Subject: Delivery robot for hospital wards

We build ward equipment and sell it through dealers. Their hospitals lose nursing hours to fetching medicines, linen and sterile packs. We want a self-driving delivery robot with two open shelves, and expect to sell 200 a year.

Each shelf carries 50 kg. The upper one must seat a 600 × 400 mm hospital box, loaded over a rim no higher than 950 mm. The lower one takes goods 350 mm high. Whatever keeps them aboard must stand a 100 N push.

To pass doors and share lifts, it may be 850 mm wide, 850 mm long and 1,400 mm high, and must turn round within a 1.2 m bay. Empty, it may weigh 110 kg. It should travel at 1.2 m/s, run 8 hours on a charge, climb 5 degree ramps and cross 10 mm lift sills, also from a standstill.

It works among patients and visitors. Please design to ISO 3691-4 and ISO 13850, with safety functions to PL d and nothing above 60 V. It must stop without tipping when only the upper shelf is loaded. With a flat battery, staff must still be able to push it aside. Staff send it off at the robot itself. It is wiped with disinfectant daily and gets spilt on, so no cables outside.

Dealers' technicians work in corridors: they must reach the battery and electronics with the robot standing on its wheels.

We aim for a build cost of €12,000, and have €60,000 for all tooling. We have a machine shop, welding, sheet metal, a coating line and an assembly hall. Our regular suppliers cover castings, forgings, mouldings, formed plastics, rubber, springs, extrusions, gears, circuit boards and wiring.

# The design

## What the wards ask of the machine

At the brief's limits it weighs 110 + 100 = 210 kg. A 5 degree ramp pulls back with 210 × 9.81 × sin 5° = 180 N, and rolling drag at 1.5 % adds 31 N. I also let one drive wheel carry half the weight, 1,030 N, as it may on a bump.

The 1.2 m bay settles the steering: two driven wheels that turn the robot on the spot, with castors at the corners.

## Three choices of layout

| Question | Option | What it comes to | Result |
|---|---|---|---|
| Keeping the drive wheels down | All six wheels rigid | A hollow in the floor unloads the drive wheels | Out |
| | Sprung drive wheels | A spring that gives the 540 N wanted laden also takes 540 of 883 N when empty | Out: too little stays on the castors |
| | Rockers, each with a drive wheel and a front castor | About 340 N on the drive wheels empty, 540 N laden | Chosen |
| Holding the upper shelf | Hung from the tower | 500 N × 0.293 m = 147 N m into the tower's foot | Out |
| | Four posts on the base | Load goes down into the deck frame | Chosen |
| Large covers | Injection moulded | Steel tools for eight covers don't fit in €60,000 | Out |
| | Thermoformed | One-sided tools | Chosen |

The tower with the screen stands at the front, the rack behind it, the battery low in the base, above the rear castors.

## Rockers and drive

Each rocker turns on a 20 mm shoulder screw, 170 above the floor. The drive axle is 150 behind the pivot, the castor's swivel 172 ahead. Rubber pads stop it at ±4.1 degrees, which is 10.7 mm at the drive wheel.

The ramp asks (180 + 31) N × 0.085 m / 2 = 9.0 N m per wheel. A 0.64 N m servo motor through a 20:1 right-angle gearbox gives 0.64 × 20 × 0.87 = 11 N m, and 22 for a few seconds. Speeding up at 0.5 m/s² on the ramp takes 13.4. At 3,000 rpm the 170 mm wheel runs at 1.33 m/s.

The wheel overhangs its outer bearing by 32 mm, and the two 6004 bearings sit 25 apart. At 1,030 N the outer one bears 1,030 × 57 / 25 = 2,350 N, about half its static rating. The 20 mm C45 axle sees 1,030 × 32 / 786 = 42 MPa there.

Castors are bought: 75 mm in front, 100 mm behind.

## Rack heights

The lower tray's guards reach 397 mm. Goods 350 high must pass above them, so the upper tray's skirt starts at 800, which leaves 403. Its rim is then at 860, and its raised ends reach 902. The upper well measures 632 × 416 at its top, for the 600 × 400 box. Stainless liners lie over cross tubes, so the formed plastic isn't asked to span under the load.

The rack stands on four feet on the deck rails. Four M8 bolts under the lower liner hold it, so it lifts off whole.

## Seeing, stopping and being pushed

A safety laser scanner sits in a gap under the tower. A depth camera, ultrasonic probes, six drop sensors and switch edges at nose and tail add to it. On the level, a normal stop is a monitored ramp of 1 m/s²; from 1.33 m/s that is 1.33² / 2 = 0.88 m plus reaction. Torque is then cut and spring brakes hold. A guarded button opens the brakes from a backup battery while it is held.

## Cables

The harness rises inside the tower between its uprights. Each motor's leads run in a loop to a clamp, so they follow the rocker. The deck cover's leads unplug at one socket.

## Pieces and processes

| Pieces | Material | Process | What it asks of the shape |
|---|---|---|---|
| Tower, base and tray covers | ABS | Thermoformed, routed | 3° draft, rounded edges, bonded blocks for screws |
| Rack frames | Stainless 304 tube, 25 × 1.5 | Sawn, welded | Square ends, vents |
| Guards | Stainless 304 rod, 10 | Bent | One radius |
| Tray liners | Stainless 304, 1.5 | Laser | Flat |
| Base plate, bridges | S235, 4 | Laser; bridges also bent | Holes near bends drilled later |
| Deck frame | S235 tube, 25 × 2 | Sawn, welded | Threads in solid pads |
| Tower frame | 6061 tube and bar | Sawn, welded | Dowel holes reamed with the deck frame |
| Rocker arms, carriers | 6061 | Milled | Inside corners of R9 |
| Wheel hubs | 6061 | Turned, milled | Round, with a broached keyway |
| Treads | TPU | Moulded on the hub | Groove and pockets in the rim |
| Axles | C45 | Turned, ground | Centres and a relief |

Motors, gearboxes, castors, bearings, battery, drive, safety relay, computers and sensors are bought. At 200 a year none of them repays its own development.

## Building it and opening it

1. Build the rockers on the bench.
2. Fit sensors and bridges to the base plate, and set the rockers on it.
3. Add scanner and electronics, lower the deck frame, and put in the pivot screws and rear castors.
4. Strap in the battery.
5. Stand the tower on its seats, shim, bolt and dowel it.
6. Fit the covers from the base upward, and the rack last.

A hatch in the tower's back opens on the computers. To reach the battery, the rack comes off, then the rear shell after six screws. The deck cover slides back after four more, and two straps free the battery. That is slow, but the robot stays on its wheels.

## Check against the brief

- **50 kg per shelf:** the liner is met, at 27 MPa under a spread load, where 304 yields at 205; the whole rack is to be tested.
- **600 × 400 box, rim at most 950:** met, 860 along the sides and 902 at the ends. On the lower shelf such a box would stand on the plastic rim, which is to be tested.
- **Goods 350 high:** met, 403 clear.
- **100 N on the guards:** the rod sees 64 MPa at its threaded foot; the 1.5 mm tube wall under it and the upper shelf's plastic rim are to be tested.
- **850 × 850 × 1,400:** met, 744 × 752 × 1,240 with the switch edges.
- **1.2 m bay:** met; the rack's rear corners sweep a 0.95 m circle, and the nose of a base as wide as the rack would sweep 1.05 m.
- **110 kg:** estimated at 90, to be weighed.
- **1.2 m/s:** met, 1.33.
- **8 hours:** 48 V × 30 Ah / 150 W = 9.6 h; the average draw is to be tested. A pack aged to 80 % gives only 7.7 h, so the draw must come below 144 W or the pack must grow.
- **5 degree ramp:** torque met. It needs a grip of about 0.4, to be tested on wet floors.
- **10 mm sill:** missed from rest. The rear castors carry about 870 N laden and ask 0.75 of it, 650 N; a grip of 0.6 gives 0.6 × 540 = 324 N. Pulling also shifts 170 / (150 + 172 − 30) = 0.58 of the pull from the front castors, which trail by 30, to the drive wheels; that makes 324 / (1 − 0.6 × 0.58) = 497 N, still too little. Crossing at a roll is to be tested. All castors must grow and the motors must pull harder, within the gearboxes' 40 N m; the sizes, and their room under nose and battery, are to be worked out.
- **Stopping with only the upper shelf loaded:** the tail should lift at 3 to 4 m/s², against a normal stop of 1; to be tested. Spring brakes of 1.3 N m, closing at speed, would bring nearly 3, which is too close. The motors therefore have 0.5 N m brakes. With the gearboxes' losses helping, these hold back with 2 × 0.5 × 20 / 0.87 / 0.085 = 270 N, which is 270 / 140 = 1.9 m/s². Without that help it is 235 N, still above the ramp's 180 N. Going down the ramp fully laden, at the 0.5 m/s allowed there, they slow the robot at (235 + 31 − 180) / 210 = 0.41 m/s² and stop it in 0.3 m.
- **Sending it off at the robot:** met, by the touch screen in the tower, centred 1,142 above the floor.
- **Pushing it when flat:** the brakes open; the effort through the gearboxes is to be tested.
- **Standards and PL d:** safety units are chosen for PL d; the whole is to be assessed. ISO 13850 wants yellow behind the red stop button, and the shell there is white: missed until a yellow plate is added. The base hides the tail from the scanner, and the rack stands 132 past the base on each side without a switch edge. Nothing rated for safety thus guards its rear corners in turns and in reverse; edges or scanners must be added there before release. Supply is 48 V, charging 55 V: met.
- **Wiping and spills:** no cable shows; the seals are to be tested. Disinfectants can crack ABS and polycarbonate under stress, so grades that stand the hospitals' agents must be chosen and tried.
- **Service on its wheels:** met for battery, boards and computers. Scanner and camera lie behind the front shell, the chin and the nose cover, whose four screws are driven from below, through a plate 28 above the floor; reaching them with a short key is to be tested.
- **€12,000 and €60,000:** not costed; both are to be worked out from suppliers' quotes before release. Formed covers, laser-cut sheet, stock tube and bought drives serve them.

Two weak spots come with the compact base. Empty, it tips at a side push of roughly 150 N at a height of 1 m. A person leaning on it can do that, so rockers and rear castors must stand farther apart under the rack; how far is to be worked out, and the base grows wider. The drop sensors lead the front castors by little, so the map fences off stairs and allows only 0.3 m/s within 1.5 m of them. A map can err, so the manual demands that stairs on its routes also lie behind self-closing doors or gates that the safety scanner sees. The buyer has yet to say whether hospitals can meet that; if not, the drop sensors must look farther ahead.

The model that follows still has the old stance, motors and castors, and lacks the yellow plate and the guards at the rack's rear corners. Stance, plate and guards hold up its release because people could be hurt, motors and castors because it could stick in a lift door.

design.py (build123d, millimetres) builds the pieces and their assembly, and ends with product, the parts list, where each made piece names the folder of its shop programs. Its other words: bodies: what moves as one, the first standing still; joins: how the copies of a body hold; joints: a tree, each at 0 in the pose drawn; holds_by: the pair that keeps a setting, or hand, or load; flexible: thin and springy; stops: copies that meet at the end of a range; couples: gears, screws, belts and cables; rolls: how it runs on the floor; cables: drawn only; order: each copy with the way it comes from, and how far; show: about six seconds of the product at work; along: threaded on before the wire is fixed; carries: the load of its use; yearly: how many are made in a year; spec: the ratings, loads, sizes and flows of such a product; drives: what moves each axis; tools: tool points with their payload; unit: two parts of one bought reducer or screw; tolerances: datums, sizes and fits that matter, by piece. Part 1 of 5:

FILE: design.py
"""Hospital delivery robot: a two-wheel base on four castors, a tower with a screen, and a rack of two trays. The nose points to -y."""

import collections
import functools
import math

from build123d import *


# Formed covers
WALL, DRAFT, SEAM = 3, 3, 1  # wall and draft
SEAM_Y = -162  # where the front covers meet the rear ones
LEAN = math.tan(math.radians(DRAFT))
SEAL_FREE = 1.5  # foam tape in the seams, before it is squeezed

# Base covers
BASE_W, BASE_L, BASE_R = 480, 740, 120
SKIRT_Z, CREASE_Z, DECK_Z, DECK_EDGE = 25, 120, 280, 12
NOSE_SLOPE, SHOULDER_Z, SHOULDER_R = 28, 156, 135
NOSE_ROWS = [(159, -344, 139), (162, -341, 145), (165.5, -332, 149), (168, -317, 143), (170, -299, 130),
             (174.5, -257, 95), (178, -239, 78), (183.5, -226, 66), (192, -219, 59), (198, -216.8, 57), (204, -216, 56)]  # height, front, corner radius
BUMPER_Z0, BUMPER_Z1, BUMPER_T, BUMPER_END = 44, 67, 7, 195
BUMPER_LEAD_X, LEAD_HOLE = 112, 6
WINDOW_W, WINDOW_H, WINDOW_UP, WINDOW_LAP, WINDOW_FLANGE, WINDOW_PLAY = 90, 17, 22, 5, 2, 0.15
PROBE_X, PROBE_D, PROBE_L, PROBE_RIM, PROBE_BARB = 97, 17, 18, 20, 0.7
REAR_PROBE_Z = 120
INLET_X, INLET_Z, INLET_W, INLET_H = 112, 198, 60, 11
FILTER_GRIP, FILTER_T = 0.5, 6  # black dust filters in the inlets
RISER_W, RISER_L, RISER_R = 312, 55, 5  # the opening for uprights and harness
RISER_LIP_T, RISER_LIP_H = 2, 15  # the upstand round it
DECK_STRIP_W, DECK_SCREW_HOLE = 18, 5  # the deck lies on strips on the frame, and its skirt's screws have play
FOOT_HOLE, FOOT_SEAL_D, FOOT_SEAL_FREE = 24, 38, 4.5  # for the rack's feet
ISOLATOR_Y, ISOLATOR_Z, ISOLATOR_HOLE = 178, 205, 80  # in the right wall
SCANNER_Y, SCANNER_D, SCANNER_TOP, SCANNER_HOLE = -270, 56, 204, 60

# Tower
TOWER_W, TOWER_TOP, TOWER_FOOT = 460, 1240, DECK_Z + SEAM
TOWER_FRONT, TOWER_REAR = -341, -124
TOWER_CORNER, TOWER_EDGE, TOWER_CROWN, REAR_EDGE = 62, 32, 10, 26
BULB_D, BULB_GAP, CLIP_T, CLIP_H, SEAL_NOTCH_R = 10, 7, 1.5, 8, 2  # the seal under the tower's back is squeezed by 3, and still by 1.7 with the deck 1.3 low
BROW_Z, BROW_R, SCREEN_TILT = 1052, 60, 35
GLASS_W, GLASS_H, GLASS_T, SCREEN_UP = 290, 173, 2, 110
GASKET_T, GASKET_FREE = 1, 1.5  # as squeezed and as cut
MONITOR_W, MONITOR_H, MONITOR_DEEP, SCREEN_PLAY, VESA = 260, 144, 32, 2, 75
STOP_X, STOP_UP, STOP_HEAD, STOP_HOLE, STOP_TRAVEL = 182, 150, 36, 22.3, 5  # the hole of a 22 mm operator, IEC 60947-5-1
VENT_Y, SPEAKER_Z, FAN_Z, INTAKE_Z, VENT_D, VENT_PITCH = -264, 935, 680, 422, 4, 8
LAMP_Y, LAMP_Z, LAMP_L, LAMP_H, LAMP_T = -187, 294, 42, 20, 3
CHIN_Z, CHIN_EDGE, CHIN_END = 244, 27, -186
HOOD_Z, HOOD_EDGE, HOOD_ROOT, HOOD_TIP = 207, 6, (108, 40), (38, 29)  # half axes of the scanner's hood
FRAME_W, FRAME_Z0, FRAME_Z1, FRAME_R, FRAME_H = 414, 261, 1026, 64, 17
FRAME_ROWS = [(0, 0), (0.08, 6), (0.24, 11), (0.52, 15), (0.92, FRAME_H)]  # share of the way in to the panel, height
FRAME_WALL, FRAME_LIP, REBATE, PANEL_PLAY = 3.8, 12, 2, 0.5
FRAME_GAP, FRAME_SKIRT = 0.3, 4  # the skirt follows the tower's edges, so far off them that the panel's bosses seat first
PANEL_W, PANEL_Z0, PANEL_Z1, PANEL_R = 330, 321, 985, 38
PANEL_Z = (PANEL_Z0 + PANEL_Z1) / 2
DOORWAY_W, DOORWAY_H, OPENING_R = 220, 540, 20
HATCH_W, HATCH_H, HATCH_Z, HATCH_LAP = 270, 400, 558, (15, 32)
HATCH_SLOT, HATCH_SLOTS, HATCH_PITCH = (140, 4), 7, 12
BUTTON_Z, BUTTON_XS, BUTTON_D, BUTTON_HOLE = 1130, (-50, 0), 19, 19.2  # standby and reset
RELEASE_X, RELEASE_Z, RELEASE_GUARD_D, RELEASE_GUARD_H = 170, 1090, 30, 12  # the brake release, apart from them and on the stop button's side
AERIAL_X, AERIAL_Z = 130, 1160

# Fixings of the covers
BLOCK_W, BLOCK_H, BLOCK_REACH, BLOCK_BACK = 30, 25, 12, 10
END_BLOCK_X, NOSE_BLOCK_Y, DECK_BLOCK_Y = 88, 185, 168
SKIRT_BLOCK_H, SKIRT_BLOCK_PITCH, DECK_SCREW_UP, DECK_THREAD_L = 16, 18, 6.5, 10
BOSS_D, BOSS_H = 20, FRAME_H - REBATE
INSERT_D, INSERT_L, INSERT_HOLE_L = 5, 8, 10
DOOR_BOSS_X, DOOR_BOSS_PITCH, HATCH_BOSS_X, HATCH_BOSS_Z = 135, 290, 80, 186
CHIN_POST_X, CHIN_POST_YS = 150, (-292, -244)
RING_T, PILOT = 10, 2.8
SPEAKER_W, SPEAKER_PITCH, SPEAKER_CONE, SPEAKER_FLANGE = 78, 63, 71, 2
FAN_W, FAN_PITCH, FAN_BORE, FAN_T, FAN_RING_W = 60, 50, 57, 15, 66  # a 60 mm fan's standard holes

# Castors as sold: wheel and tread, height to the plate's top, the plate and its holes, trail, hub length, axle bolt, fork sheet, swivel bearing
Castor = collections.namedtuple("Castor", "d width height plate plate_t holes hole trail hub axle sheet race race_h")
FRONT_CASTOR = Castor(d=75, width=25, height=100, plate=(77, 67), plate_t=2.5, holes=(61.5, 51.5), hole=8.2, trail=30, hub=32, axle=8, sheet=2.5, race=50, race_h=9)
REAR_CASTOR = Castor(d=100, width=32, height=128, plate=(100, 85), plate_t=3, holes=(80, 60), hole=9, trail=38, hub=44, axle=10, sheet=2.5, race=64, race_h=10)

# Chassis
PLATE_Z, PLATE_T, PLATE_INSET = 28, 4, 6
EDGE_BREAK = 0.3  # on cut edges that a hand meets under the skirt and under the rack
PLATE_TOP = PLATE_Z + PLATE_T
WHEEL_NOTCH_X, WHEEL_NOTCH_YS = 178, (-28, 136)
FRONT_CASTOR_AT, FRONT_OPENING, FRONT_SWING, FRONT_NOTCH = (156, -262), 142, 12, (158, -205)
REAR_CASTOR_AT, REAR_OPENING, REAR_NOTCH = (143, 250), 184, (165, 190)
BRIDGE_W, BRIDGE_WEB_W, BRIDGE_TAB_W, BRIDGE_YS = 380, 340, 124, (118, 152, 328, 361)  # inner foot's edge, web, tab, outer foot's edge
SCANNER_BRIDGE_YS, SCANNER_BRIDGE_TOP = (-361, -328, -192, -146), 104
BRIDGE_TOP = REAR_CASTOR.height + PLATE_T
BRIDGE_SCREWS, SCANNER_BRIDGE_SCREWS = [(140, 131), (40, 350)], [(40, -162), (40, -350)]  # and their mirror images
GROMMET_X, GROMMET_Z, GROMMET_D = 36, 84, 20
TUBE, TUBE_WALL, TUBE_R, PAD_T = 25, 2, 3, 8
RAIL_X, RAIL_Z, RAIL_END, LEG_Y = 165, 250, 305, -SEAM_Y
CROSS_YS, RAIL_SLEEVE_D, WELD_SINK_D = (-117, 20), 16, 18.5
RAIL_TOP = RAIL_Z + TUBE
FRONT_LEG_Z, REAR_LEG_Z = PLATE_TOP + PAD_T, BRIDGE_TOP + PAD_T
VENT_HOLE, ACCESS_HOLE, BOLT_HEAD_HOLE, DOWEL_D = 3.3, 12, 15, 6

# Drive modules; stations along the axle are measured from the robot's middle
WHEEL_D, WHEEL_W, TRACK, AXLE_Y, TREAD_T, TREAD_EDGE = 170, 40, 408, 60, 7, 3
AXLE_Z, WHEEL_X, HUB_D = WHEEL_D / 2, TRACK / 2, WHEEL_D - 2 * TREAD_T
HUB_RIM, HUB_WEB, HUB_BOSS, HUB_RECESS = 7, 8, 40, 7
HUB_HOLES, HUB_HOLE_D, HUB_HOLE_R = 5, 20, 46
RIM_GROOVE_W, RIM_GROOVE_D, RIM_POCKETS, RIM_POCKET_D, RIM_POCKET_DEEP = 10, HUB_D - 4, 12, 6, 3
BEARING_ID, BEARING_OD, BEARING_W, BEARING_SPLIT = 20, 42, 12, 27  # 6004
AXLE_SEAT, AXLE_SEAT_BAND, CARRIER_SEAT = BEARING_ID + 0.01, [-0.008, 0.001], BEARING_OD  # k5 and H7: the inner rings are tight, the outer ones slide
RELIEF_D, CENTRE_DS, CENTRE_ANGLE = 19.5, (4, 9), 60  # the axle's seat is ground between centres, up to a relief at the collar
CARRIER_IN, CARRIER_WEB, CARRIER_OUT, CARRIER_H, CARRIER_LIP, LIP_D = 138, 159, 181, 66, 3, 36
CARRIER_FACE, CARRIER_SLANT, CARRIER_L, CARRIER_R = 38, 60, 165, 9
GEARBOX_PILOT, BEARING_FLOAT = 2.8, 0.2
BEARING_XS = (CARRIER_IN + GEARBOX_PILOT + BEARING_FLOAT, CARRIER_OUT - CARRIER_LIP - BEARING_W)
SPACER_L = BEARING_XS[1] - BEARING_XS[0] - BEARING_W
STUB_D, STUB_X0, STUB_X1, COLLAR_D, AXLE_END, AXLE_THREAD_L = 14, 110, 136, 26, 216, 18
AXLE_PLAY = 0.02
CIRCLIP_T, GROOVE_D, GROOVE_W = 1.2, 19, 1.3  # DIN 471
WHEEL_KEY, STUB_KEY = (6, 25, 3.5, 200), (5, 20, 3, 123)  # DIN 6885 A: width, length, depth in the shaft, station
HUB_KEYWAY = 2.8
END_WASHER_D, END_WASHER_T = 32, 4
FLANGE_PCD = 70  # servo frame size 60
GEARBOX_W, BEVEL_X, GEARBOX_FLANGE_T, MOTOR_Y, RATIO = 62, 59, 15, 58, 20
MOTOR_W, MOTOR_L, BRAKE_L, ENCODER_L, MOTOR_PILOT, MOTOR_FLANGE_T, MOTOR_SHAFT_L = 60, 70, 28, 24, 50, 8, 25
SET_SCREW_Z, SET_SCREW_L = 18, 4  # from the motor's flange

# Rockers. Each carries a drive wheel behind its pivot and a front castor ahead of it, so that grip grows with the load and all six wheels stay down:
# the drive wheels bear 340 N empty and 540 N laden, and rise or drop 15 against the castors. Empty, 114 N m holds the tail down. With 50 kg on the upper tray it
# lifts at 4.0 m/s2, or 3.1 with the load 100 forward; at a grip of 0.9 the tyres slide first, at 2.5 and 2.9. The stops act with the skirt 5 above the floor
PIVOT_Y, PIVOT_Z, ROCK = -90, 170, 4.1
PIVOT_D, PIVOT_L, PIVOT_THREAD, PIVOT_THREAD_L, PIVOT_PLAY = 20, 40, 16, 22, 0.2  # ISO 7379
BUSH_D, BUSH_L, BUSH_FLANGE_D, BUSH_WALL = 23, 11.5, 30, 1.5  # ISO 3547
PIVOT_POST_W, PIVOT_POST_Z = 30, 150
ARM_T, ARM_BOSS_R, ARM_TIP_H, ARM_BOLT_PITCH = 28, 18, 20, 40
ARM_TAIL, ARM_HEEL, ARM_SEAT, ARM_NECK, ARM_TIP, PAD_BOLT_STATIONS = -58, 66, 92, 104, 178, (115, 160)  # ahead of the pivot
ARM_DOWEL_HOLE, DOWEL_POSITION = DOWEL_D + 0.02, 0.02  # the m6 dowels are tight in the carrier and slide into the arm; each piece's pair is reamed in one set-up
ARM_X = CARRIER_OUT + ARM_T / 2
PIVOT_FACE = CARRIER_OUT - BUSH_WALL - PIVOT_PLAY / 2
PIVOT_SEAT = PIVOT_L - ARM_T - 2 * BUSH_WALL - PIVOT_PLAY
ROCKER_PAD_OUTLINE = [(-38, -39), (36, -39), (53, -10), (53, 72), (25, 72), (-38, 39)]  # from the castor's axis, outward and rearward
STOP_PAD_D, STOP_PAD_T, STOP_POST_L = 25, 8, 108  # 80 Shore A, under and over the carrier
STOP_POST_Z, STOP_PAD_X = RAIL_Z - STOP_POST_L, (CARRIER_IN + CARRIER_OUT) / 2
DROOP_STOP_Y, BUMP_STOP_Y = (PIVOT_Y + abs((PIVOT_Z - z) * math.cos(math.radians(ROCK)) - (PIVOT_Z - face)) / math.sin(math.radians(ROCK)) - STOP_PAD_D / 2
                             for z, face in ((PLATE_TOP + STOP_PAD_T, AXLE_Z - CARRIER_H / 2), (STOP_POST_Z - PAD_T - STOP_PAD_T, AXLE_Z + CARRIER_H / 2)))

# Battery, electronics and sensors in the base
SHELF_Z, PILLAR_AF, PILLAR_THREAD_L = REAR_LEG_Z, 10, 10
BATTERY_W, BATTERY_Y0, BATTERY_Y1, BATTERY_H = 288, 66, 330, 100
HANDLE_X, HANDLE_L, HANDLE_H, HANDLE_T = 45, 120, 26, 6
BATTERY_TRAY_T, BATTERY_TRAY_W, BATTERY_TRAY_YS, BATTERY_TRAY_LIP, MAT_T = 2.5, 296, (40, 355), 30, 4
BATTERY_Z = SHELF_Z + BATTERY_TRAY_T + MAT_T
STRAP_X, STRAP_W, STRAP_T, STRAP_FOOT = 96, 40, 2, 20
STRAP_PAD_T, STRAP_PAD_FREE = 2, 3  # as squeezed and as cut
STRAP_SCREW_YS = (BATTERY_Y0 - 12, BATTERY_Y1 + 12)
WELL_W, WELL_YS = 60, (8, 64)  # the cables' way between the shelves
TRAY_PILLARS, TRAY_PAD_X = [(-104, 110), (104, 110)], 125
SHELF_PILLARS = [(x, y) for x in (-108, 108) for y in (-138, -48)]
SHELF_T, SHELF_W, SHELF_YS, SHELF_TONGUE_W, SHELF_LIP = 3, 296, (-192, -132, 26), 236, 18
SHELF_TOP, STANDOFF_H, BOARD_T = SHELF_Z + SHELF_T, 8, 1.6
ISOLATOR_BODY, ISOLATOR_PITCH, ISOLATOR_EAR_T, SHROUD_D, SHROUD_H, ISOLATOR_PLATE_YS, ISOLATOR_PLATE_Z = (56, 56, 42), 104, 4, 86, 23, (116, REAR_CASTOR_AT[1] - TUBE / 2), 175
TAIL_SOCKET_Z, TAIL_SOCKET_SIZE, TAIL_SOCKET_PITCH, TAIL_PORT_PITCH, TAIL_THREAD_L = 219, (18, 38, 16), 46, 12, 7  # on the left pivot post
CLAMP_Y, CLAMP_PITCH, SHORT_PILLAR_L, JAW_L, JAW_H, JAW_T, JAW_GRIP = -4, 64, 70, 80, 8, 12, 0.2
LOOPS, LOOP_Y = {"motor": (21, 7), "encoder": (13, 5), "brake": (6, 4)}, 56  # each motor's cables: place along the clamp, diameter; how far back they swing
DRIVE_AT, DRIVE_SIZE, DRIVE_HOLES = (-95, -52), (97, 150, 32), (86, 140)
POWER_AT, POWER_SIZE, CONTROL_AT, CONTROL_SIZE, BOARD_MARGIN, BOARD_R = (6, -73), (90, 120), (102, -50), (80, 120), 5, 3
CONTACTOR_AT, CONTACTOR_PITCH = (-62, -166), 56
RELAY_AT, RELAY_SIZE, RELAY_PITCH = (44, -166), (76, 40, 36), 88
IMU_AT, IMU_SIZE, IMU_PITCH = (108, -5), (26, 30, 14), 40
DROP_SIZE, DROP_PITCH, DROP_EYE = (18, 24, 16), 34, 10
# Six drop sensors look straight down through the base plate: 120 ahead of the front castors, 140 behind the rear ones, and outside the front ones for their swing in a turn.
# They read 32 on the level and under 50 at a ramp's crest, and trip at 70. The map fences off stairs, and within 1.5 m of them allows 0.3 m/s and 20 degrees a second,
# as it does in reverse: the castors then stop within 60, and within 15 in a turn on the spot
DROPS_AT = [(132, -352), (132, 352), (222, -146)]  # and their mirror images
BRACKET_T, SENSOR_BRACKET_W, SENSOR_BRACKET_END = 3, 88, -238
SCANNER_BODY, SCANNER_HOLES, SCANNER_FOOT_T, SCANNER_BODY_TOP = 58, (72, 44), 5, 163
CAMERA_SIZE, CAMERA_DEEP, CAMERA_PITCH, CAMERA_TILT = (99, 20, 23), 16, 45, 10  # it looks down, and sees the floor from 230 ahead of the nose
DOCK_Z, DOCK_H, DOCK_L, DOCK_R, DOCK_PLAY = 84, 24, 38, 4, 1
CONTACT_X, CONTACT_W, CONTACT_H, CONTACT_T, CONTACT_PITCH, CONTACT_THREAD_L = 32, 52, 18, 3, 40, 10
DOCK_SCREW_X, DOCK_SINK, DOCK_SINK_D, DOCK_LEAD_X, DOCK_SPIGOT, DOCK_SPIGOT_L = 22, 22, 8, 40, 10, 5
TERMINAL_X, TERMINAL_POCKET, TERMINAL_DEEP, LUG_T, LUG_L, LUG_BARREL = 37, 13, 20, 0.75, 16, 6

# Tower frame and its electronics
UPRIGHT_L, UPRIGHT_WALL, UPRIGHT_ZS, UPRIGHT_BOLT_ZS, UPRIGHT_DOWEL_ZS = 50, 2.5, (146, 1060), (160, 238), (178, 220)
SHOE_ZS, SHOE_R, SHOE_PLAY, SHOE_LEAD_IN, UPRIGHT_DOWEL_L = (142, 252), 1.5, 1, 1, 40  # the raw tube's bore is up to 0.7 under size
SHIM_T, SHIMS, SHIM_W, SHIM_H = 0.5, 4, 20, 107  # 2 of play a side; shims are added or left out to suit the two welded frames
SEAT_L, SEAT_W, SEAT_T = 25, 16, 10
UPRIGHT_X = RAIL_X - TUBE - SHIMS * SHIM_T
BAR_W, BAR_H, BAR_T, BAR_ZS = 440, 30, 6, (372, 740, 1040)
BAR_REAR = SEAM_Y - UPRIGHT_L / 2
BAR_FRONT = BAR_REAR - BAR_T
SPACER_X, TOWER_PLATE_SCREW_X, CHIN_SCREW_X = 185, 110, 60
TOWER_PLATE_W, TOWER_PLATE_TOP, CHIN_BRACKET_W, CHIN_BRACKET_Z, CHIN_BRACKET_END = 242, 806, 330, DECK_Z + 2, -306
CHIN_POST_H = CHIN_BRACKET_Z - CHIN_Z - WALL
SCREEN_BRACKET_T, SCREEN_BRACKET_H, SCREEN_BRACKET_FOOT = 2, 96, 20
UNIT_FOOT_T, UNIT_EAR, SOCKET_L = 2, 10, 8
UNIT_END_X = 30  # the sockets of all units in the tower face the harness here
TOWER_UNITS = {"Converter": (435, (130, 70, 32)), "Computer": (545, (130, 130, 44)), "Radio": (644, (100, 56, 26)),
               "Backup battery": (696, (110, 40, 24)), "Amplifier": (782, (70, 40, 20))}  # height, case

# Rack
RACK_W, RACK_L, RACK_Y, TRAY_R, TRAY_EDGE = 744, 470, 131, 18, 6
LOWER_Z, LOWER_H, UPPER_Z, UPPER_H, UPPER_ENDS = 305, 53, 800, 60, 42
SADDLE_W, SADDLE_LEAN, SADDLE_EDGE, UPPER_EDGE = 660, 10, 15, 11
TRAY_WELL_W, TRAY_WELL_R, TRAY_FLOOR_EDGE = 632, 20, 5
LOWER_WELL_L, UPPER_WELL_L = 376, 416  # the upper one seats a 600 x 400 box, ISO 3394; the guards hold it on the lower one
LINER_W, LINER_L, LINER_R, LINER_T = 616, 360, 12, 1.5
LINER_MAT_T = 1
POST_X, POST_Y, POST_WALL, POST_HOLE, POST_HOLE_R = 348, 211, 1.5, 26.5, 2
BEARER_W, BEARER_WALL, RACK_CROSS_XS, LINER_SCREW_Y = 40, 2.5, (-285, -95, 95, 285), 120
RACK_FOOT_Y, RACK_FOOT_D, LINER_NUT_W = 150, 20, 12
BEARER_Z = RAIL_TOP + PAD_T
LOWER_FRAME_Z, UPPER_FRAME_Z = BEARER_Z + TUBE, 808
TRAY_SCREW_X, TRAY_SCREW_Z, TRAY_BOSS_D = 255, 818, 12
GUARD_D, GUARD_Z, GUARD_R, GUARD_IN = 10, 392, 15, 30
GUARD_HOLE, GUARD_THREAD_L = 10.5, 12
GUARD_SLIDE = 3  # slots in tray and frame give each leg so much travel, for a bent span that is up to 2.3 long or short
GUARD_H = GUARD_Z - LOWER_FRAME_Z - TUBE  # the legs pass through the tray's rim and stand on the frame

# Fasteners: clearance hole, pitch, and the heads (diameter, height, key)
CLEAR = {3: 3.4, 4: 4.5, 5: 5.5, 6: 6.6, 8: 9}
PITCH = {3: 0.5, 4: 0.7, 5: 0.8, 6: 1, 8: 1.25, 16: 2}
CAP_HEAD = {3: (5.5, 3, 2.5), 4: (7, 4, 3), 5: (8.5, 5, 4), 6: (10, 6, 5), 8: (13, 8, 6)}  # ISO 4762
BUTTON_HEAD = {3: (5.7, 1.65, 2), 4: (7.6, 2.2, 2.5), 5: (9.5, 2.75, 3), 6: (10.5, 3.3, 4), 8: (14, 4.4, 5)}  # ISO 7380
PAN_HEAD = {3.5: (6.6, 2.9)}
LOCK_NUT = {6: (10, 5.2, 7)}  # ISO 7040: flats, height of the hexagon, whole height
CLINCH_HOLE = 5.4  # M4
SUNK_HEAD = 6.72  # ISO 10642 M3

X, Y, Z = Vector(1, 0, 0), Vector(0, 1, 0), Vector(0, 0, 1)
UP, DOWN = (Align.CENTER, Align.CENTER, Align.MIN), (Align.CENTER, Align.CENTER, Align.MAX)
SIDES = (1, -1)  # the robot's left, then its right
TURNS = (Rot(0, 0, 0), Rot(0, 0, 180))  # left and right; tail and nose


# ---------------------------------------------------------------- places

def at(point, way=Z, across=None):
    """A place whose z points along way."""
    return Plane(point, x_dir=across, z_dir=way).location


def grid(dx, dy, z=0):
    return [Pos(i * dx / 2, j * dy / 2, z) for i in SIDES for j in SIDES]


def pair(dx, dy, z=0):
    return [Pos(i * dx / 2, i * dy / 2, z) for i in SIDES]


def raised(places, height):
    return [p * Pos(0, 0, height) for p in places]


def facing_back(places, height):
    """For what goes in from the other side: turned over, so far below each place."""
    return [p * Pos(0, 0, -height) * FLIP for p in places]


def within(frames, places):
    return [f * p for f in frames for p in places]


def base_inset(z):
    return (z - SKIRT_Z) * LEAN


def base_end(x, z):
    """On the tail's outer face, z outward."""
    return Pos(x, BASE_L / 2 - base_inset(z), z) * Rot(DRAFT - 90, 0, 0)


def tower_side(side, y, z, inset=0):
    """On the tower's side, z outward and x along the wall."""
    return at((side * (TOWER_W / 2 + (y - SEAM_Y) * LEAN - inset), y, z), (side, -LEAN, 0), (LEAN, side, 0))


FLIP = Rot(180, 0, 0)
HEAD = Pos(0, TOWER_FRONT, BROW_Z) * Rot(90 - SCREEN_TILT, 0, 0)  # y up the slope, z outward
NOSE = Pos(0, base_inset(CREASE_Z) - BASE_L / 2, CREASE_Z) * Rot(90 - NOSE_SLOPE, 0, 0) * Pos(0, WINDOW_UP, 0)
INLETS = Pos(0, NOSE_ROWS[-1][1], INLET_Z) * Rot(90 - NOSE_SLOPE, 0, 0)
SCREEN, STOP = HEAD * Pos(0, SCREEN_UP, 0), HEAD * Pos(STOP_X, STOP_UP, 0)
FRONT_PROBES = [NOSE * Pos(s * PROBE_X, 0, 0) for s in SIDES]
REAR_PROBES = [base_end(s * PROBE_X, REAR_PROBE_Z) for s in SIDES]
BUMPER_LEADS = [t * base_end(BUMPER_LEAD_X, (BUMPER_Z0 + BUMPER_Z1) / 2) for t in TURNS]
LAMPS = [tower_side(s, LAMP_Y, LAMP_Z) for s in SIDES]
SPEAKER_RINGS, FAN_RINGS = ([tower_side(s, VENT_Y, z, WALL) * FLIP for s in SIDES] for z in (SPEAKER_Z, FAN_Z))
BUTTONS = [at((x, TOWER_REAR, BUTTON_Z), Y, X) for x in BUTTON_XS]
RELEASE = at((RELEASE_X, TOWER_REAR, RELEASE_Z), Y, X)
AERIALS = [at((s * AERIAL_X, TOWER_REAR - WALL, AERIAL_Z), -Y, X) for s in SIDES]

# Blocks and bosses stand on their seats, z into the block
BLOCK_IN = base_inset(PLATE_TOP) + WALL + BLOCK_REACH
DECK_BLOCKS, NOSE_BLOCKS = ([*(t * at((s * END_BLOCK_X, BASE_L / 2 - BLOCK_IN, PLATE_TOP), Z, Y) for s in SIDES),
                             *(t * at((s * (BASE_W / 2 - BLOCK_IN), y, PLATE_TOP), Z, s * X) for s in SIDES)] for t, y in zip(TURNS, (DECK_BLOCK_Y, NOSE_BLOCK_Y)))
SKIRT_BLOCK_FACE = Pos(BLOCK_REACH - DECK_SCREW_UP * LEAN, 0, DECK_SCREW_UP) * Rot(0, 90 - DRAFT, 0)
DECK_SCREWS, SKIRT_BLOCK_SCREWS = raised(within(DECK_BLOCKS, [SKIRT_BLOCK_FACE]), WALL), within(DECK_BLOCKS, pair(0, SKIRT_BLOCK_PITCH))
SHELL_BLOCK_X = TOWER_W / 2 + (BAR_FRONT - SEAM_Y) * LEAN - WALL - BLOCK_REACH
SHELL_BLOCKS = [at((s * SHELL_BLOCK_X, BAR_FRONT, z), -Y, s * X) for z in BAR_ZS for s in SIDES]
DOOR_BOSSES = [at((s * DOOR_BOSS_X, TOWER_FRONT, PANEL_Z + k * DOOR_BOSS_PITCH), -Y) for k in (-1, 0, 1) for s in SIDES]
HATCH = at((0, TOWER_REAR, HATCH_Z), Y, X)
HATCH_BOSSES = within([HATCH * FLIP], grid(2 * HATCH_BOSS_X, 2 * HATCH_BOSS_Z, WALL))
CHIN_POSTS = [at((s * CHIN_POST_X, y, CHIN_BRACKET_Z), -Z) for y in CHIN_POST_YS for s in SIDES]
SHELL_SPACERS = [at((s * SPACER_X, BAR_REAR, z), Y) for z in BAR_ZS for s in SIDES]
SHELL_SPACER_L = TOWER_REAR - WALL - BAR_REAR

MODULES = [Pos(0, AXLE_Y, AXLE_Z) * t for t in (FLIP, TURNS[1])]  # x outward, y forward
AXIAL = at((0, 0, 0), X, Z)  # in a module: z along the axle, x toward the keys
MOTOR = at((BEVEL_X, MOTOR_Y, 0), -Y, -X)
FLANGE_HOLES = grid(FLANGE_PCD / math.sqrt(2), FLANGE_PCD / math.sqrt(2))
PIVOTS = [at((s * PIVOT_FACE, PIVOT_Y, PIVOT_Z), s * X, Z) for s in SIDES]  # on the posts' outer faces
ARMS = [at((s * ARM_X, PIVOT_Y, PIVOT_Z), -X, -Y) for s in SIDES]  # x forward, y up
ARM_FACES = [Pos(0, 0, ARM_T / 2), FLIP * Pos(0, 0, ARM_T / 2)]
ARM_JOINT = Pos(-ARM_BOLT_PITCH / 2, AXLE_Z - PIVOT_Z, ARM_T / 2)  # on the arm
CARRIER_JOINT = at((CARRIER_WEB, AXLE_Y - PIVOT_Y - ARM_BOLT_PITCH / 2, 0), -X, Y)  # and on the carrier
JOINT_BOLTS, JOINT_DOWELS = grid(ARM_BOLT_PITCH, ARM_BOLT_PITCH), pair(ARM_BOLT_PITCH, 0)
PIVOT_POSTS = [Pos(s * (PIVOT_FACE - PIVOT_POST_W / 2), PIVOT_Y, PIVOT_POST_Z) * t for s, t in zip(SIDES, TURNS)]
STOP_POSTS = [Pos(s * RAIL_X, BUMP_STOP_Y, STOP_POST_Z) for s in SIDES]
STOP_PADS = [Pos(s * STOP_PAD_X, DROOP_STOP_Y, PLATE_TOP) for s in SIDES] + raised(STOP_POSTS, -PAD_T - STOP_PAD_T)
FRONT_CASTORS, REAR_CASTORS = ([Pos(s * x, y, castor.height) * Rot(0, 0, -90) for s in SIDES] for (x, y), castor in ((FRONT_CASTOR_AT, FRONT_CASTOR), (REAR_CASTOR_AT, REAR_CASTOR)))
ROCKER_PADS = [Pos(s * FRONT_CASTOR_AT[0], FRONT_CASTOR_AT[1], FRONT_CASTOR.height + PAD_T / 2) * Rot(0, turn, 0) for s, turn in zip(SIDES, (0, 180))]
CASTOR_PADS = [Pos(s * REAR_CASTOR_AT[0], REAR_CASTOR_AT[1], BRIDGE_TOP) * t for s, t in zip(SIDES, TURNS)]
FRONT_LEGS, REAR_LEGS = ([Pos(s * RAIL_X, y, z) for s in SIDES] for y, z in ((-LEG_Y, FRONT_LEG_Z), (REAR_CASTOR_AT[1], REAR_LEG_Z)))
TOWER_SEATS = [Pos(s * (RAIL_X - TUBE / 2), SEAM_Y, SHOE_ZS[0]) * t for s, t in zip(SIDES, TURNS)]  # on the legs' inner faces, x outward
TOWER_SHIMS = within(TOWER_SEATS, [at((-k * SHIM_T, 0, SHIM_H / 2), -X, Z) for k in range(SHIMS)])
RACK_FOOT_YS = (RACK_Y - RACK_FOOT_Y, RACK_Y + RACK_FOOT_Y)
RACK_FEET = [Pos(s * RAIL_X, y, RAIL_TOP) for s in SIDES for y in RACK_FOOT_YS]
DECK_STRIPS = [Pos(0, y, RAIL_TOP) for y in CROSS_YS] + [Pos(s * RAIL_X, RACK_Y, RAIL_TOP) * Rot(0, 0, 90) for s in SIDES]
RISER = Pos(0, SEAM_Y + SEAM / 2, DECK_Z)
DECK_FLAT_W = BASE_W - 2 * (base_inset(DECK_Z) + DECK_EDGE)
SEAL_NOTCH = at((0, TOWER_REAR, DECK_Z), Y, X)
GROMMETS = [at((s * GROMMET_X, BRIDGE_YS[1] + PLATE_T / 2, GROMMET_Z), Y) for s in SIDES]
ISOLATOR_PLATE = at((TUBE / 2 - TUBE_R - RAIL_X, ISOLATOR_Y, ISOLATOR_Z), -X, -Y)  # x forward, y up
ISOLATOR, ISOLATOR_HOLES = ISOLATOR_PLATE * Pos(0, 0, PLATE_T), pair(ISOLATOR_PITCH, 0)
ISOLATOR_OPENING = TURNS[1] * Pos(BASE_W / 2 - base_inset(ISOLATOR_Z), -ISOLATOR_Y, ISOLATOR_Z) * Rot(0, 90 - DRAFT, 0)
TAIL_SOCKET = at((PIVOT_FACE, PIVOT_Y, TAIL_SOCKET_Z), X, -Y)
CLAMP = Pos(0, CLAMP_Y, SHELF_TOP + SHORT_PILLAR_L + JAW_H)
CLAMP_SCREWS = within([CLAMP], pair(CLAMP_PITCH, 0, JAW_H))
LONG_PILLARS = [Pos(x, y, PLATE_TOP) for x, y in TRAY_PILLARS + SHELF_PILLARS]
SHORT_PILLARS = raised(CLAMP_SCREWS, -2 * JAW_H - SHORT_PILLAR_L)
BATTERY_TRAY_SCREWS = [Pos(x, y, SHELF_Z + BATTERY_TRAY_T) for x, y in TRAY_PILLARS + [(s * TRAY_PAD_X, REAR_CASTOR_AT[1]) for s in SIDES]]
DRIVE, POWER, CONTROL = (Pos(x, y, SHELF_TOP + STANDOFF_H) for x, y in (DRIVE_AT, POWER_AT, CONTROL_AT))
CONTACTOR, RELAY, IMU = Pos(*CONTACTOR_AT, SHELF_TOP), Pos(*RELAY_AT, SHELF_TOP), Pos(*IMU_AT, PLATE_TOP)
POWER_HOLES, CONTROL_HOLES = (grid(w - 2 * BOARD_MARGIN, l - 2 * BOARD_MARGIN) for w, l in (POWER_SIZE, CONTROL_SIZE))
STANDOFFS = raised(within([DRIVE], grid(*DRIVE_HOLES)) + within([POWER], POWER_HOLES) + within([CONTROL], CONTROL_HOLES), -STANDOFF_H)
SHELF_SCREWS = within([CONTACTOR], pair(CONTACTOR_PITCH, 0)) + within([RELAY], pair(RELAY_PITCH, 0))
DROPS = [Pos(s * x, y, PLATE_TOP) * Rot(0, 0, 90 * (abs(y) > x)) for x, y in DROPS_AT for s in SIDES]
SENSOR_SCREWS = within(DROPS, pair(0, DROP_PITCH)) + within([IMU], pair(0, IMU_PITCH))
SCANNER = Pos(0, SCANNER_Y, SCANNER_BRIDGE_TOP + BRACKET_T)
CAMERA = NOSE * Rot(NOSE_SLOPE + CAMERA_TILT, 0, 0) * Pos(0, 0, -CAMERA_DEEP - CAMERA_SIZE[2] / 2)
CAMERA_HOLES = [at((s * CAMERA_PITCH / 2, -CAMERA_SIZE[1] / 2, 0), -Y) for s in SIDES]
DOCK = at((0, BRIDGE_YS[2] + PLATE_T / 2, DOCK_Z), Y, X)
CONTACTS, TERMINALS = (within(TURNS, [Pos(x, 0, DOCK_L)]) for x in (CONTACT_X, TERMINAL_X))
STRAP_SCREWS = [Pos(s * STRAP_X, y, SHELF_Z + BATTERY_TRAY_T) for s in SIDES for y in STRAP_SCREW_YS]
TOWER_PLATE = at((0, BAR_REAR, (BAR_ZS[0] + BAR_ZS[1]) / 2), Y, X)
TOWER_PLATE_HOLES = grid(2 * TOWER_PLATE_SCREW_X, BAR_ZS[1] - BAR_ZS[0])
UNITS = {name: at((UNIT_END_X - size[0] / 2, BAR_REAR + SHELF_T, z), Y, X) for name, (z, size) in TOWER_UNITS.items()}
UNIT_HOLES = {name: grid(size[0] + UNIT_EAR, size[1] - UNIT_EAR) for name, (z, size) in TOWER_UNITS.items()}
UNIT_SCREWS = [UNITS[name] * p for name in UNITS for p in UNIT_HOLES[name]]

RACK = Pos(0, RACK_Y, 0)
POSTS = grid(2 * POST_X, 2 * POST_Y)
LINER_HOLES = grid(2 * RACK_CROSS_XS[-1] - TUBE - LINER_NUT_W, 2 * LINER_SCREW_Y)
STANCHIONS = pair(0, 2 * POST_Y)
LONG_GUARD, SHORT_GUARD = 2 * (POST_X - GUARD_IN), 2 * (POST_Y - GUARD_IN)
GUARD_LEGS = grid(LONG_GUARD, 2 * POST_Y) + within(grid(2 * POST_X, SHORT_GUARD), [Rot(0, 0, 90)])  # x along the guard
RACK_BOLT_HOLES = grid(2 * RAIL_X, 2 * RACK_FOOT_Y)  # under the lower liner, so that the rack comes off whole
TRAY_SCREWS = [t * Pos(s * TRAY_SCREW_X, RACK_L / 2 - (TRAY_SCREW_Z - UPPER_Z) * LEAN, TRAY_SCREW_Z - UPPER_Z) * Rot(DRAFT - 90, 0, 0) for t in TURNS for s in SIDES]
TRAY_BOSS_L = (RACK_L / 2 - (TRAY_SCREW_Z - UPPER_Z) * LEAN - POST_Y - TUBE / 2) / math.cos(math.radians(DRAFT)) - WALL

# Plugs on the two boards, and sockets on the bought units
POWER_PLUGS = {"battery": (-18, 50), "dock": (22, 50), "drive": (-18, -50), "tower": (8, -51), "scanner": (26, -52), "control": (38, -35)}
CONTROL_PLUGS = {"supply": (-33, -41), "drive": (-33, -26), "battery": (-33, -11), "imu": (-33, 6), "left brake": (-33, 23), "right brake": (-33, 37),
                 "probe 1": (33, -40), "probe 2": (33, -25), "drop 1": (33, -10), "drop 2": (33, 5), "probe 3": (33, 20), "probe 4": (33, 35),
                 "safe brakes": (-18, -53), "host": (0, -53), "power button": (17, -53), "lamp 1": (-14, -43), "lamp 2": (-2, -43), "release": (14, -43),
                 "drop 3": (-5, 52), "drop 4": (-20, 52), "drop 5": (17, 25), "drop 6": (17, 13), "backup": (16, 37), "stop": (2, 39), "logic": (2, 30), "relay": (4, 21)}
DRIVE_SOCKETS = {"supply": (-28, -48), "can": (28, -40), "speed": (0, -48), "logic": (32, 14), "sto": (32, -6),
                 "left motor": (-28, 50), "right motor": (-28, 28), "left encoder": (24, 52), "right encoder": (24, 34)}
RELAY_SOCKETS = {"coil": (-30, 13), "drive": (-10, 13), "supply": (10, 13), "brakes": (30, 13), "mirror": (-30, 0), "release": (10, 0), "rear edge": (30, 0),
                 "front edge": (-30, -13), "scanner": (-10, -13), "stop": (10, -13), "reset": (30, -13)}
CONTACTOR_SOCKETS = {"in": (8, 7), "out": (-9, 7), "coil": (-7, -10), "mirror": (7, -10)}
CONTACTOR_H, CONTACT_BLOCK_PITCH = 48, 12
BATTERY_SOCKETS = {"power": (-56, 62), "can": (56, 62)}
MOTOR_PLUGS = {"motor": (58, 0, 14, 36), "brake": (MOTOR_L + BRAKE_L / 2, 13, 10, 18), "encoder": (MOTOR_L + BRAKE_L + ENCODER_L / 2, -13, 10, 18)}  # from the flange, aside, diameter, length
UNIT_SOCKETS = {"Converter": {"in": (18, 22), "computer": (5, 22), "screen": (-7, 22), "radio": (-19, 22), "amplifier": (12, 10), "fan 1": (0, 10), "fan 2": (-12, 10)},
                "Computer": {"supply": (46, 16), "scanner": (31, 26), "camera": (16, 16), "control": (1, 26), "radio": (-14, 16), "audio": (-29, 26), "screen": (-44, 16)},
                "Radio": {"supply": (15, 18), "network": (5, 10), "aerial 1": (-5, 18), "aerial 2": (-15, 10)},
                "Backup battery": {"plug": (0, 14)},
                "Amplifier": {"supply": (8, 14), "audio": (3, 7), "speaker 1": (-3, 14), "speaker 2": (-8, 7)}}  # down the case, out from the plate
DOCK_PINS, DOCK_PLUG_H = 5.08, 10  # a plug with screw terminals
MONITOR_SOCKETS = {"supply": (70, -60), "network": (95, -60)}


# ---------------------------------------------------------------- features that recur

def pegs(places, d, length):
    """Round stock that stands on each place."""
    with Locations(*places):
        Cylinder(d / 2, length, align=UP)


def holes(places, d, depth, above=0):
    """Holes down from each place."""
    with Locations(*raised(places, above)):
        Cylinder(d / 2, depth + above, align=DOWN, mode=Mode.SUBTRACT)


def broken_rims(places, d):
    """Chamfers the mouth of the hole at each place."""
    with Locations(*places):
        Cone(d / 2 - EDGE_BREAK, d / 2 + EDGE_BREAK, 2 * EDGE_BREAK, align=DOWN, mode=Mode.SUBTRACT)


def blind_threads(places, d, depth):
    """Tapped holes, drilled three pitches deeper."""
    holes(places, d, depth)
    holes(places, d - PITCH[d], depth + 3 * PITCH[d])


def rounded_block(width, length, radius, z0, z1, mode=Mode.ADD):
    with BuildSketch(Plane.XY.offset(z0)) as outline:
        RectangleRounded(width, length, radius)
    extrude(outline.sketch, z1 - z0, mode=mode)


def turned(profile):
    """A round piece about z from its half section, (radius, z) by (radius, z)."""
    with BuildPart() as piece:
        with BuildSketch(Plane.XZ):
            Polygon(*profile, align=None)
        revolve(axis=Axis.Z)
    return piece.part


def bent_section(plane, middle, thickness):
    """The section of a bent sheet from the corners of its middle line; the inside radius is one thickness."""
    with BuildSketch(plane) as section:
        with BuildLine():
            FilletPolyline(*middle, radius=1.5 * thickness)
        trace(line_width=thickness)
    return section.sketch


def both_ends(length):
    return [FLIP, Pos(0, 0, length)]


def ring(outside, inside, height):
    with BuildPart() as piece:
        Cylinder(outside / 2, height, align=UP)
        Hole(inside / 2)
    return piece.part


def bolted_wall(origin, stations, way, shank, head):
    """Holes along a tube, from origin: for a screw's shank in the wall toward way, and for its head in the wall opposite."""
    return [([at(side * TUBE / 2 + Z * (origin + z), side) for z in stations], d) for side, d in ((way, shank), (-way, head))]


def weld_vent(length):
    return [([at((0, -TUBE / 2, length / 2), -Y)], VENT_HOLE)]


def tube(width, depth, wall, length, drilled=()):
    """drilled: the places and diameter of each kind of hole through one wall."""
    with BuildPart() as piece:
        with BuildSketch():
            RectangleRounded(width, depth, TUBE_R)
            RectangleRounded(width - 2 * wall, depth - 2 * wall, TUBE_R - wall, mode=Mode.SUBTRACT)
        extrude(amount=length)
        for places, d in drilled:
            holes(places, d, wall)
    return piece.part


# ---------------------------------------------------------------- outer shapes; with an inset, the room inside and the forming tool

PAST, OVERRUN = 10, 30  # how far a forming tool runs past the trimmed edge, and the base's two past their seam
NOSE_END, TAIL_END = -1, 1


def base_section(end, z, inset, y=None, radius=None):
    """The outline of the nose or the tail, closed past the seam."""
    less = base_inset(z) + inset
    y, cut = y or end * (BASE_L / 2 - less), SEAM_Y - end * (OVERRUN - base_inset(z))
    with BuildSketch(Plane.XY.offset(z)) as section:
        with Locations((0, (y + cut) / 2)):
            Rectangle(BASE_W - 2 * less, abs(y - cut))
        fillet(section.vertices().group_by(Axis.Y)[end > 0], radius or BASE_R - less)
    return section.sketch.face()


@functools.cache
def deck_skin(inset=0, past=0):
    with BuildPart() as skin:
        loft([base_section(TAIL_END, z, inset) for z in (SKIRT_Z - past, DECK_Z - inset)], ruled=True)
        fillet(skin.faces().sort_by(Axis.Z)[-1].edges().sort_by(Axis.Y)[1:], DECK_EDGE - inset)
    return skin.part


def sunk(section, surface, inset):
    """A section of the nose with its front and corners moved into the surface, square to it."""
    arcs, line = section.edges().filter_by(GeomType.CIRCLE).sort_by(Axis.X), section.edges().sort_by(Axis.Y)[0]
    rows = []
    for edge in (arcs[0], line, arcs[1]):
        face = surface.faces().sort_by_distance(edge @ 0.5)[0]
        rows.append(sorted((edge @ (k / 12) - face.normal_at(edge @ (k / 12)) * inset for k in range(13)), key=lambda p: p.X))
    right, left, cut = rows[0][0], rows[2][-1], section.bounding_box().max.Y
    back = [left, Vector(left.X, cut, left.Z), Vector(right.X, cut, right.Z), right]
    return Wire([Edge.make_spline(rows[0]), Edge.make_line(rows[0][-1], rows[2][0]), Edge.make_spline(rows[2]), *[Edge.make_line(a, b) for a, b in zip(back, back[1:])]])


@functools.cache
def nose_skin(inset=0, past=0):
    slope, (top_z, top_y, top_r) = math.radians(NOSE_SLOPE), NOSE_ROWS[-1]
    shoulder_y = base_inset(CREASE_Z) - BASE_L / 2 + (SHOULDER_Z - CREASE_Z) * math.tan(slope)
    crease = CREASE_Z - inset * math.tan((slope + math.radians(DRAFT)) / 2)
    less = (DECK_Z - inset - top_z) * LEAN + inset
    shoulder = base_section(NOSE_END, SHOULDER_Z - inset * math.sin(slope), inset, shoulder_y + inset * math.cos(slope), SHOULDER_R - inset * math.cos(slope))
    riser = base_section(NOSE_END, top_z, inset, top_y + inset, top_r - inset)
    rows = [base_section(NOSE_END, z, 0, y, r) for z, y, r in NOSE_ROWS[:-1]]
    wires = [sunk(row, nose_skin(), inset) if inset else row.outer_wire() for row in rows]
    with BuildPart() as skin:
        loft([base_section(NOSE_END, SKIRT_Z - past, inset), base_section(NOSE_END, crease, inset), shoulder], ruled=True)
        add(Solid.make_loft([shoulder.outer_wire(), *wires, riser.outer_wire()]))
        loft([riser, base_section(NOSE_END, DECK_Z - inset, inset, top_y + less, top_r - less)], ruled=True)
        fillet(skin.faces().sort_by(Axis.Z)[-1].edges().sort_by(Axis.Y)[:-1], DECK_EDGE - inset)
    return skin.part


def tower_section(y, inset, bottom):
    half, crown_r = TOWER_W / 2 - inset, (TOWER_W ** 2 / 4 + TOWER_CROWN ** 2) / (2 * TOWER_CROWN)
    eaves = TOWER_TOP - crown_r + math.sqrt((crown_r - inset) ** 2 - half ** 2)
    with BuildSketch(Plane.XZ.offset(-y)) as section:
        with BuildLine():
            Polyline((-half, eaves), (-half, bottom), (half, bottom), (half, eaves))
            ThreePointArc((half, eaves), (0, TOWER_TOP - inset), (-half, eaves))
        make_face()
        fillet(section.vertices().group_by(Axis.Y)[-1], TOWER_CORNER - inset)
    return section.sketch.face()


@functools.cache
def tower_front_skin(inset=0, past=0):
    tilt = math.radians(SCREEN_TILT)
    front, brow, rise = TOWER_FRONT + inset, BROW_Z - inset * math.tan(tilt / 2), TOWER_TOP - BROW_Z + BROW_R
    with BuildPart() as skin:
        extrude(tower_section(SEAM_Y + past, inset, TOWER_FOOT - 2 * past), SEAM_Y + past - TOWER_FRONT + WALL)
        draft(skin.faces().filter_by(Plane.XZ, reverse=True).sort_by(Axis.Z)[1:], Plane.XZ.offset(-SEAM_Y), DRAFT)
        with BuildSketch(Plane.YZ) as side:
            Polygon((front, 0), (0, 0), (0, brow + rise), (front + rise * math.tan(tilt), brow + rise), (front, brow), align=None)
            fillet(side.vertices().sort_by_distance((front, brow))[0], BROW_R - inset)
        extrude(amount=TOWER_W, both=True, mode=Mode.INTERSECT)
        fillet(skin.edges().filter_by(Axis.Z).group_by(Axis.Y)[0], TOWER_EDGE - inset)
    return skin.part


@functools.cache
def tower_rear_skin(inset=0, past=0):
    with BuildPart() as skin:
        extrude(tower_section(TOWER_REAR - inset, inset, TOWER_FOOT - 2 * past), TOWER_REAR - inset - SEAM_Y - SEAM + past)
        draft(skin.faces().filter_by(Plane.XZ, reverse=True).sort_by(Axis.Z)[1:], Plane.XZ.offset(-SEAM_Y), -DRAFT)
        fillet(skin.faces().sort_by(Axis.Y)[-1].edges().sort_by(Axis.Z)[1:], REAR_EDGE - inset)
    return skin.part


def chin_section(z, inset, rear):
    less = inset + (TOWER_FOOT - z) * LEAN
    front = TOWER_FRONT + less
    wide, narrow = (TOWER_W / 2 - less + (y - SEAM_Y) * LEAN for y in (rear, front))
    with BuildSketch(Plane.XY.offset(z)) as section:
        Polygon((-wide, rear), (-narrow, front), (narrow, front), (wide, rear), align=None)
        fillet(section.vertices().group_by(Axis.Y)[0], TOWER_EDGE - less)
    return section.sketch.face()

@functools.cache
def chin_skin(inset=0, past=0):
    less = [inset * math.tan(math.atan2(CHIN_Z - HOOD_Z, a - b) / 2) for a, b in zip(HOOD_ROOT, HOOD_TIP)]
    with BuildPart() as skin:
        loft([chin_section(z, inset, CHIN_END + 2 * past) for z in (DECK_Z + past, CHIN_Z + inset)], ruled=True)
        fillet(skin.faces().sort_by(Axis.Z)[0].edges().sort_by(Axis.Y)[:-1], CHIN_EDGE - inset)
        for z, axes in ((CHIN_Z, HOOD_ROOT), (HOOD_Z, HOOD_TIP)):
            with BuildSketch(Plane((0, SCANNER_Y, z + inset))):
                Ellipse(axes[0] - less[0], axes[1] - less[1])
        loft(ruled=True)
        fillet(skin.faces().sort_by(Axis.Z)[0].edges(), HOOD_EDGE - inset)
    return skin.part


def frame_section(share, height, inset=0):
    """Between the frame's outer outline (share 0) and the panel's (share 1), so high over the tower's front."""
    width, z0, z1, r = (a + (b - a) * share for a, b in zip((FRAME_W, FRAME_Z0, FRAME_Z1, FRAME_R), (PANEL_W, PANEL_Z0, PANEL_Z1, PANEL_R)))
    with BuildSketch(Plane.XZ.offset(height - TOWER_FRONT)) as section:
        with Locations((0, (z0 + z1) / 2)):
            RectangleRounded(width - 2 * inset, z1 - z0 - 2 * inset, r - inset)
    return section.sketch.face()


@functools.cache
def frame_skin(inset=0, past=0):
    band = (FRAME_W - PANEL_W) / 2
    rows = [FRAME_ROWS[0], *FRAME_ROWS, FRAME_ROWS[-1]]
    slopes = [math.atan2(b[1] - a[1], (b[0] - a[0]) * band) for a, b in zip(rows, rows[2:])][:-1] + [0]
    slopes[0] = (slopes[0] + math.radians(90 - DRAFT)) / 2
    sections = [frame_section(share, height - inset * math.cos(s), inset * math.sin(s)) for (share, height), s in zip(FRAME_ROWS, slopes)]
    with BuildPart() as skin:
        loft(sections)
        if past:
            loft([sections[0], frame_section(0, -past, inset - past * LEAN)], ruled=True)
    return skin.part


TOWER_FLAT_X = TOWER_W / 2 + (TOWER_FRONT - SEAM_Y) * LEAN - TOWER_EDGE * math.tan(math.radians(45 - DRAFT / 2))  # where the front's rounding begins


def frame_seat():
    """The front of tower and chin, grown by the gap under the frame."""
    front, low, edge = TOWER_FRONT - FRAME_GAP, CHIN_Z - FRAME_GAP, TOWER_EDGE + FRAME_GAP
    with BuildPart() as seat:
        with BuildSketch(Plane.YZ) as side:
            Polygon((front, BROW_Z), (front, TOWER_FOOT), (front + (TOWER_FOOT - low) * LEAN, low), (SEAM_Y, low), (SEAM_Y, BROW_Z), align=None)
            fillet(side.vertices().sort_by_distance((front, low))[0], CHIN_EDGE + FRAME_GAP)
        extrude(amount=TOWER_W, both=True)
        with BuildSketch():
            with Locations((0, SEAM_Y)):
                RectangleRounded(2 * (TOWER_FLAT_X + edge), 2 * (SEAM_Y - front), edge)
        extrude(amount=TOWER_TOP, mode=Mode.INTERSECT)
    return seat.part


@functools.cache
def tray_skin(height, ends, floor, well, inset=0, past=0):
    """A tray on z = 0: skirt, rim, raised ends and well."""
    def outline(z, width, length, radius, less):
        with BuildSketch(Plane.XY.offset(z)) as section:
            RectangleRounded(width - 2 * less, length - 2 * less, radius - less)
        return section.sketch.face()

    rim = height - inset
    with BuildPart() as skin:
        loft([outline(z, RACK_W, RACK_L, TRAY_R, inset + z * LEAN) for z in (-past, rim + ends)], ruled=True)
        if ends:
            half, flare = SADDLE_W / 2 + inset * math.tan(math.radians(45 - SADDLE_LEAN / 2)), 2 * ends * math.tan(math.radians(SADDLE_LEAN))
            with BuildSketch(Plane.XZ) as saddle:
                Polygon((-half, rim), (half, rim), (half + flare, rim + 2 * ends), (-half - flare, rim + 2 * ends), align=None)
                fillet(saddle.vertices().group_by(Axis.Y)[0], TRAY_EDGE + inset)
            extrude(amount=RACK_L, both=True, mode=Mode.SUBTRACT)
            fillet(skin.edges().filter_by(Axis.Y).group_by(Axis.Z)[-1].filter_by_position(Axis.X, -POST_X, POST_X), SADDLE_EDGE - inset)
        fillet(skin.edges().filter_by(Axis.X).filter_by_position(Axis.Z, rim - 1, rim + 1), (UPPER_EDGE if ends else TRAY_EDGE) - inset)
        loft([outline(z, TRAY_WELL_W, well, TRAY_WELL_R, (height - z) * LEAN - inset) for z in (floor - inset, rim + 1)], ruled=True, mode=Mode.SUBTRACT)
        for z, radius in ((rim, TRAY_EDGE - inset), (floor - inset, TRAY_FLOOR_EDGE + inset)):
            fillet(skin.edges().filter_by(Axis.X).filter_by_position(Axis.Z, z - 1, z + 1).filter_by_position(Axis.Y, 0, POST_Y), radius)
    return skin.part


LOWER_TRAY = (LOWER_H, 0, LOWER_FRAME_Z + TUBE + WALL - LOWER_Z, LOWER_WELL_L)
UPPER_TRAY = (UPPER_H, UPPER_ENDS, UPPER_FRAME_Z + TUBE + WALL - UPPER_Z, UPPER_WELL_L)


# ---------------------------------------------------------------- covers

def base_cover(skin, keep):
    """The shell on that side of the seam to which keep points."""
    with BuildPart() as shell:
        add(split(skin(), Plane(keep), mode=Mode.PRIVATE))
        add(skin(WALL, PAST), mode=Mode.SUBTRACT)
        with BuildSketch(Plane(RISER)):
            RectangleRounded(RISER_W, RISER_L, RISER_R)
        extrude(amount=-2 * WALL, mode=Mode.SUBTRACT)
    return shell.part


def make_nose_cover():
    with BuildPart() as cover:
        add(base_cover(nose_skin, at((0, SEAM_Y, 0), -Y)))
        holes([Pos(0, SCANNER_Y, SCANNER_TOP)], SCANNER_HOLE, SCANNER_TOP - SHOULDER_Z)
        with BuildSketch(Plane(NOSE)):
            SlotOverall(WINDOW_W + 2 * WINDOW_PLAY, WINDOW_H + 2 * WINDOW_PLAY)
        extrude(amount=2 * WALL, both=True, mode=Mode.SUBTRACT)
        with BuildSketch(Plane(INLETS)):
            with GridLocations(2 * INLET_X, 0, 2, 1):
                SlotOverall(INLET_W, INLET_H)
        extrude(amount=INLET_H, both=True, mode=Mode.SUBTRACT)
        holes(FRONT_PROBES, PROBE_D, 2 * WALL, WALL)
        holes(BUMPER_LEADS[1:], LEAD_HOLE, 2 * WALL, WALL)
    return cover.part


def make_deck_cover():
    with BuildPart() as cover:
        add(base_cover(deck_skin, at((0, SEAM_Y + SEAM, 0), Y)))
        holes(raised(RACK_FEET, PAD_T), FOOT_HOLE, PAD_T)
        with BuildSketch(Plane(DOCK)):
            RectangleRounded(BRIDGE_TAB_W + 2 * DOCK_PLAY, DOCK_H + 2 * DOCK_PLAY, DOCK_R + DOCK_PLAY)
        extrude(amount=2 * DOCK_L, mode=Mode.SUBTRACT)
        holes(REAR_PROBES, PROBE_D, 2 * WALL, WALL)
        holes(BUMPER_LEADS[:1], LEAD_HOLE, 2 * WALL, WALL)
        holes([ISOLATOR_OPENING], ISOLATOR_HOLE, 2 * WALL, WALL)
        holes(DECK_SCREWS, DECK_SCREW_HOLE, 2 * WALL, WALL)
    return cover.part


def vent_field(rings):
    return [Pos(0, 0, 0), *(Rot(0, 0, 60 * k / ring) * Pos(ring * VENT_PITCH, 0, 0) for ring in range(1, rings + 1) for k in range(6 * ring))]


GASKET_OPENING = (MONITOR_W + 2 * SCREEN_PLAY, MONITOR_H + 2 * SCREEN_PLAY, RISER_R)
HATCH_OPENING = (HATCH_W - 2 * HATCH_LAP[0], HATCH_H - 2 * HATCH_LAP[1], OPENING_R)
SEAL_NOTCH_SIZE = (DECK_FLAT_W, 2 * BULB_GAP, SEAL_NOTCH_R)
VENT_RINGS = {SPEAKER_Z: 4, FAN_Z: 3, INTAKE_Z: 3}
VENTS = [tower_side(s, VENT_Y, z) * p for s in SIDES for z, rings in VENT_RINGS.items() for p in vent_field(rings)]


def make_front_shell():
    with BuildPart() as shell:
        add(tower_front_skin())
        add(tower_front_skin(WALL, PAST), mode=Mode.SUBTRACT)
        with BuildSketch(Plane(at((0, TOWER_FRONT, PANEL_Z), -Y, X))):
            RectangleRounded(DOORWAY_W, DOORWAY_H, OPENING_R)
        with BuildSketch(Plane(SCREEN)):
            RectangleRounded(*GASKET_OPENING)
        extrude(amount=2 * WALL, both=True, mode=Mode.SUBTRACT)
        holes([STOP], STOP_HOLE, 2 * WALL, WALL)
        holes(DOOR_BOSSES, CLEAR[4], 2 * WALL, WALL)
        holes(LAMPS, LEAD_HOLE, 2 * WALL, WALL)
        holes(VENTS, VENT_D, 2 * WALL, WALL)
    return shell.part
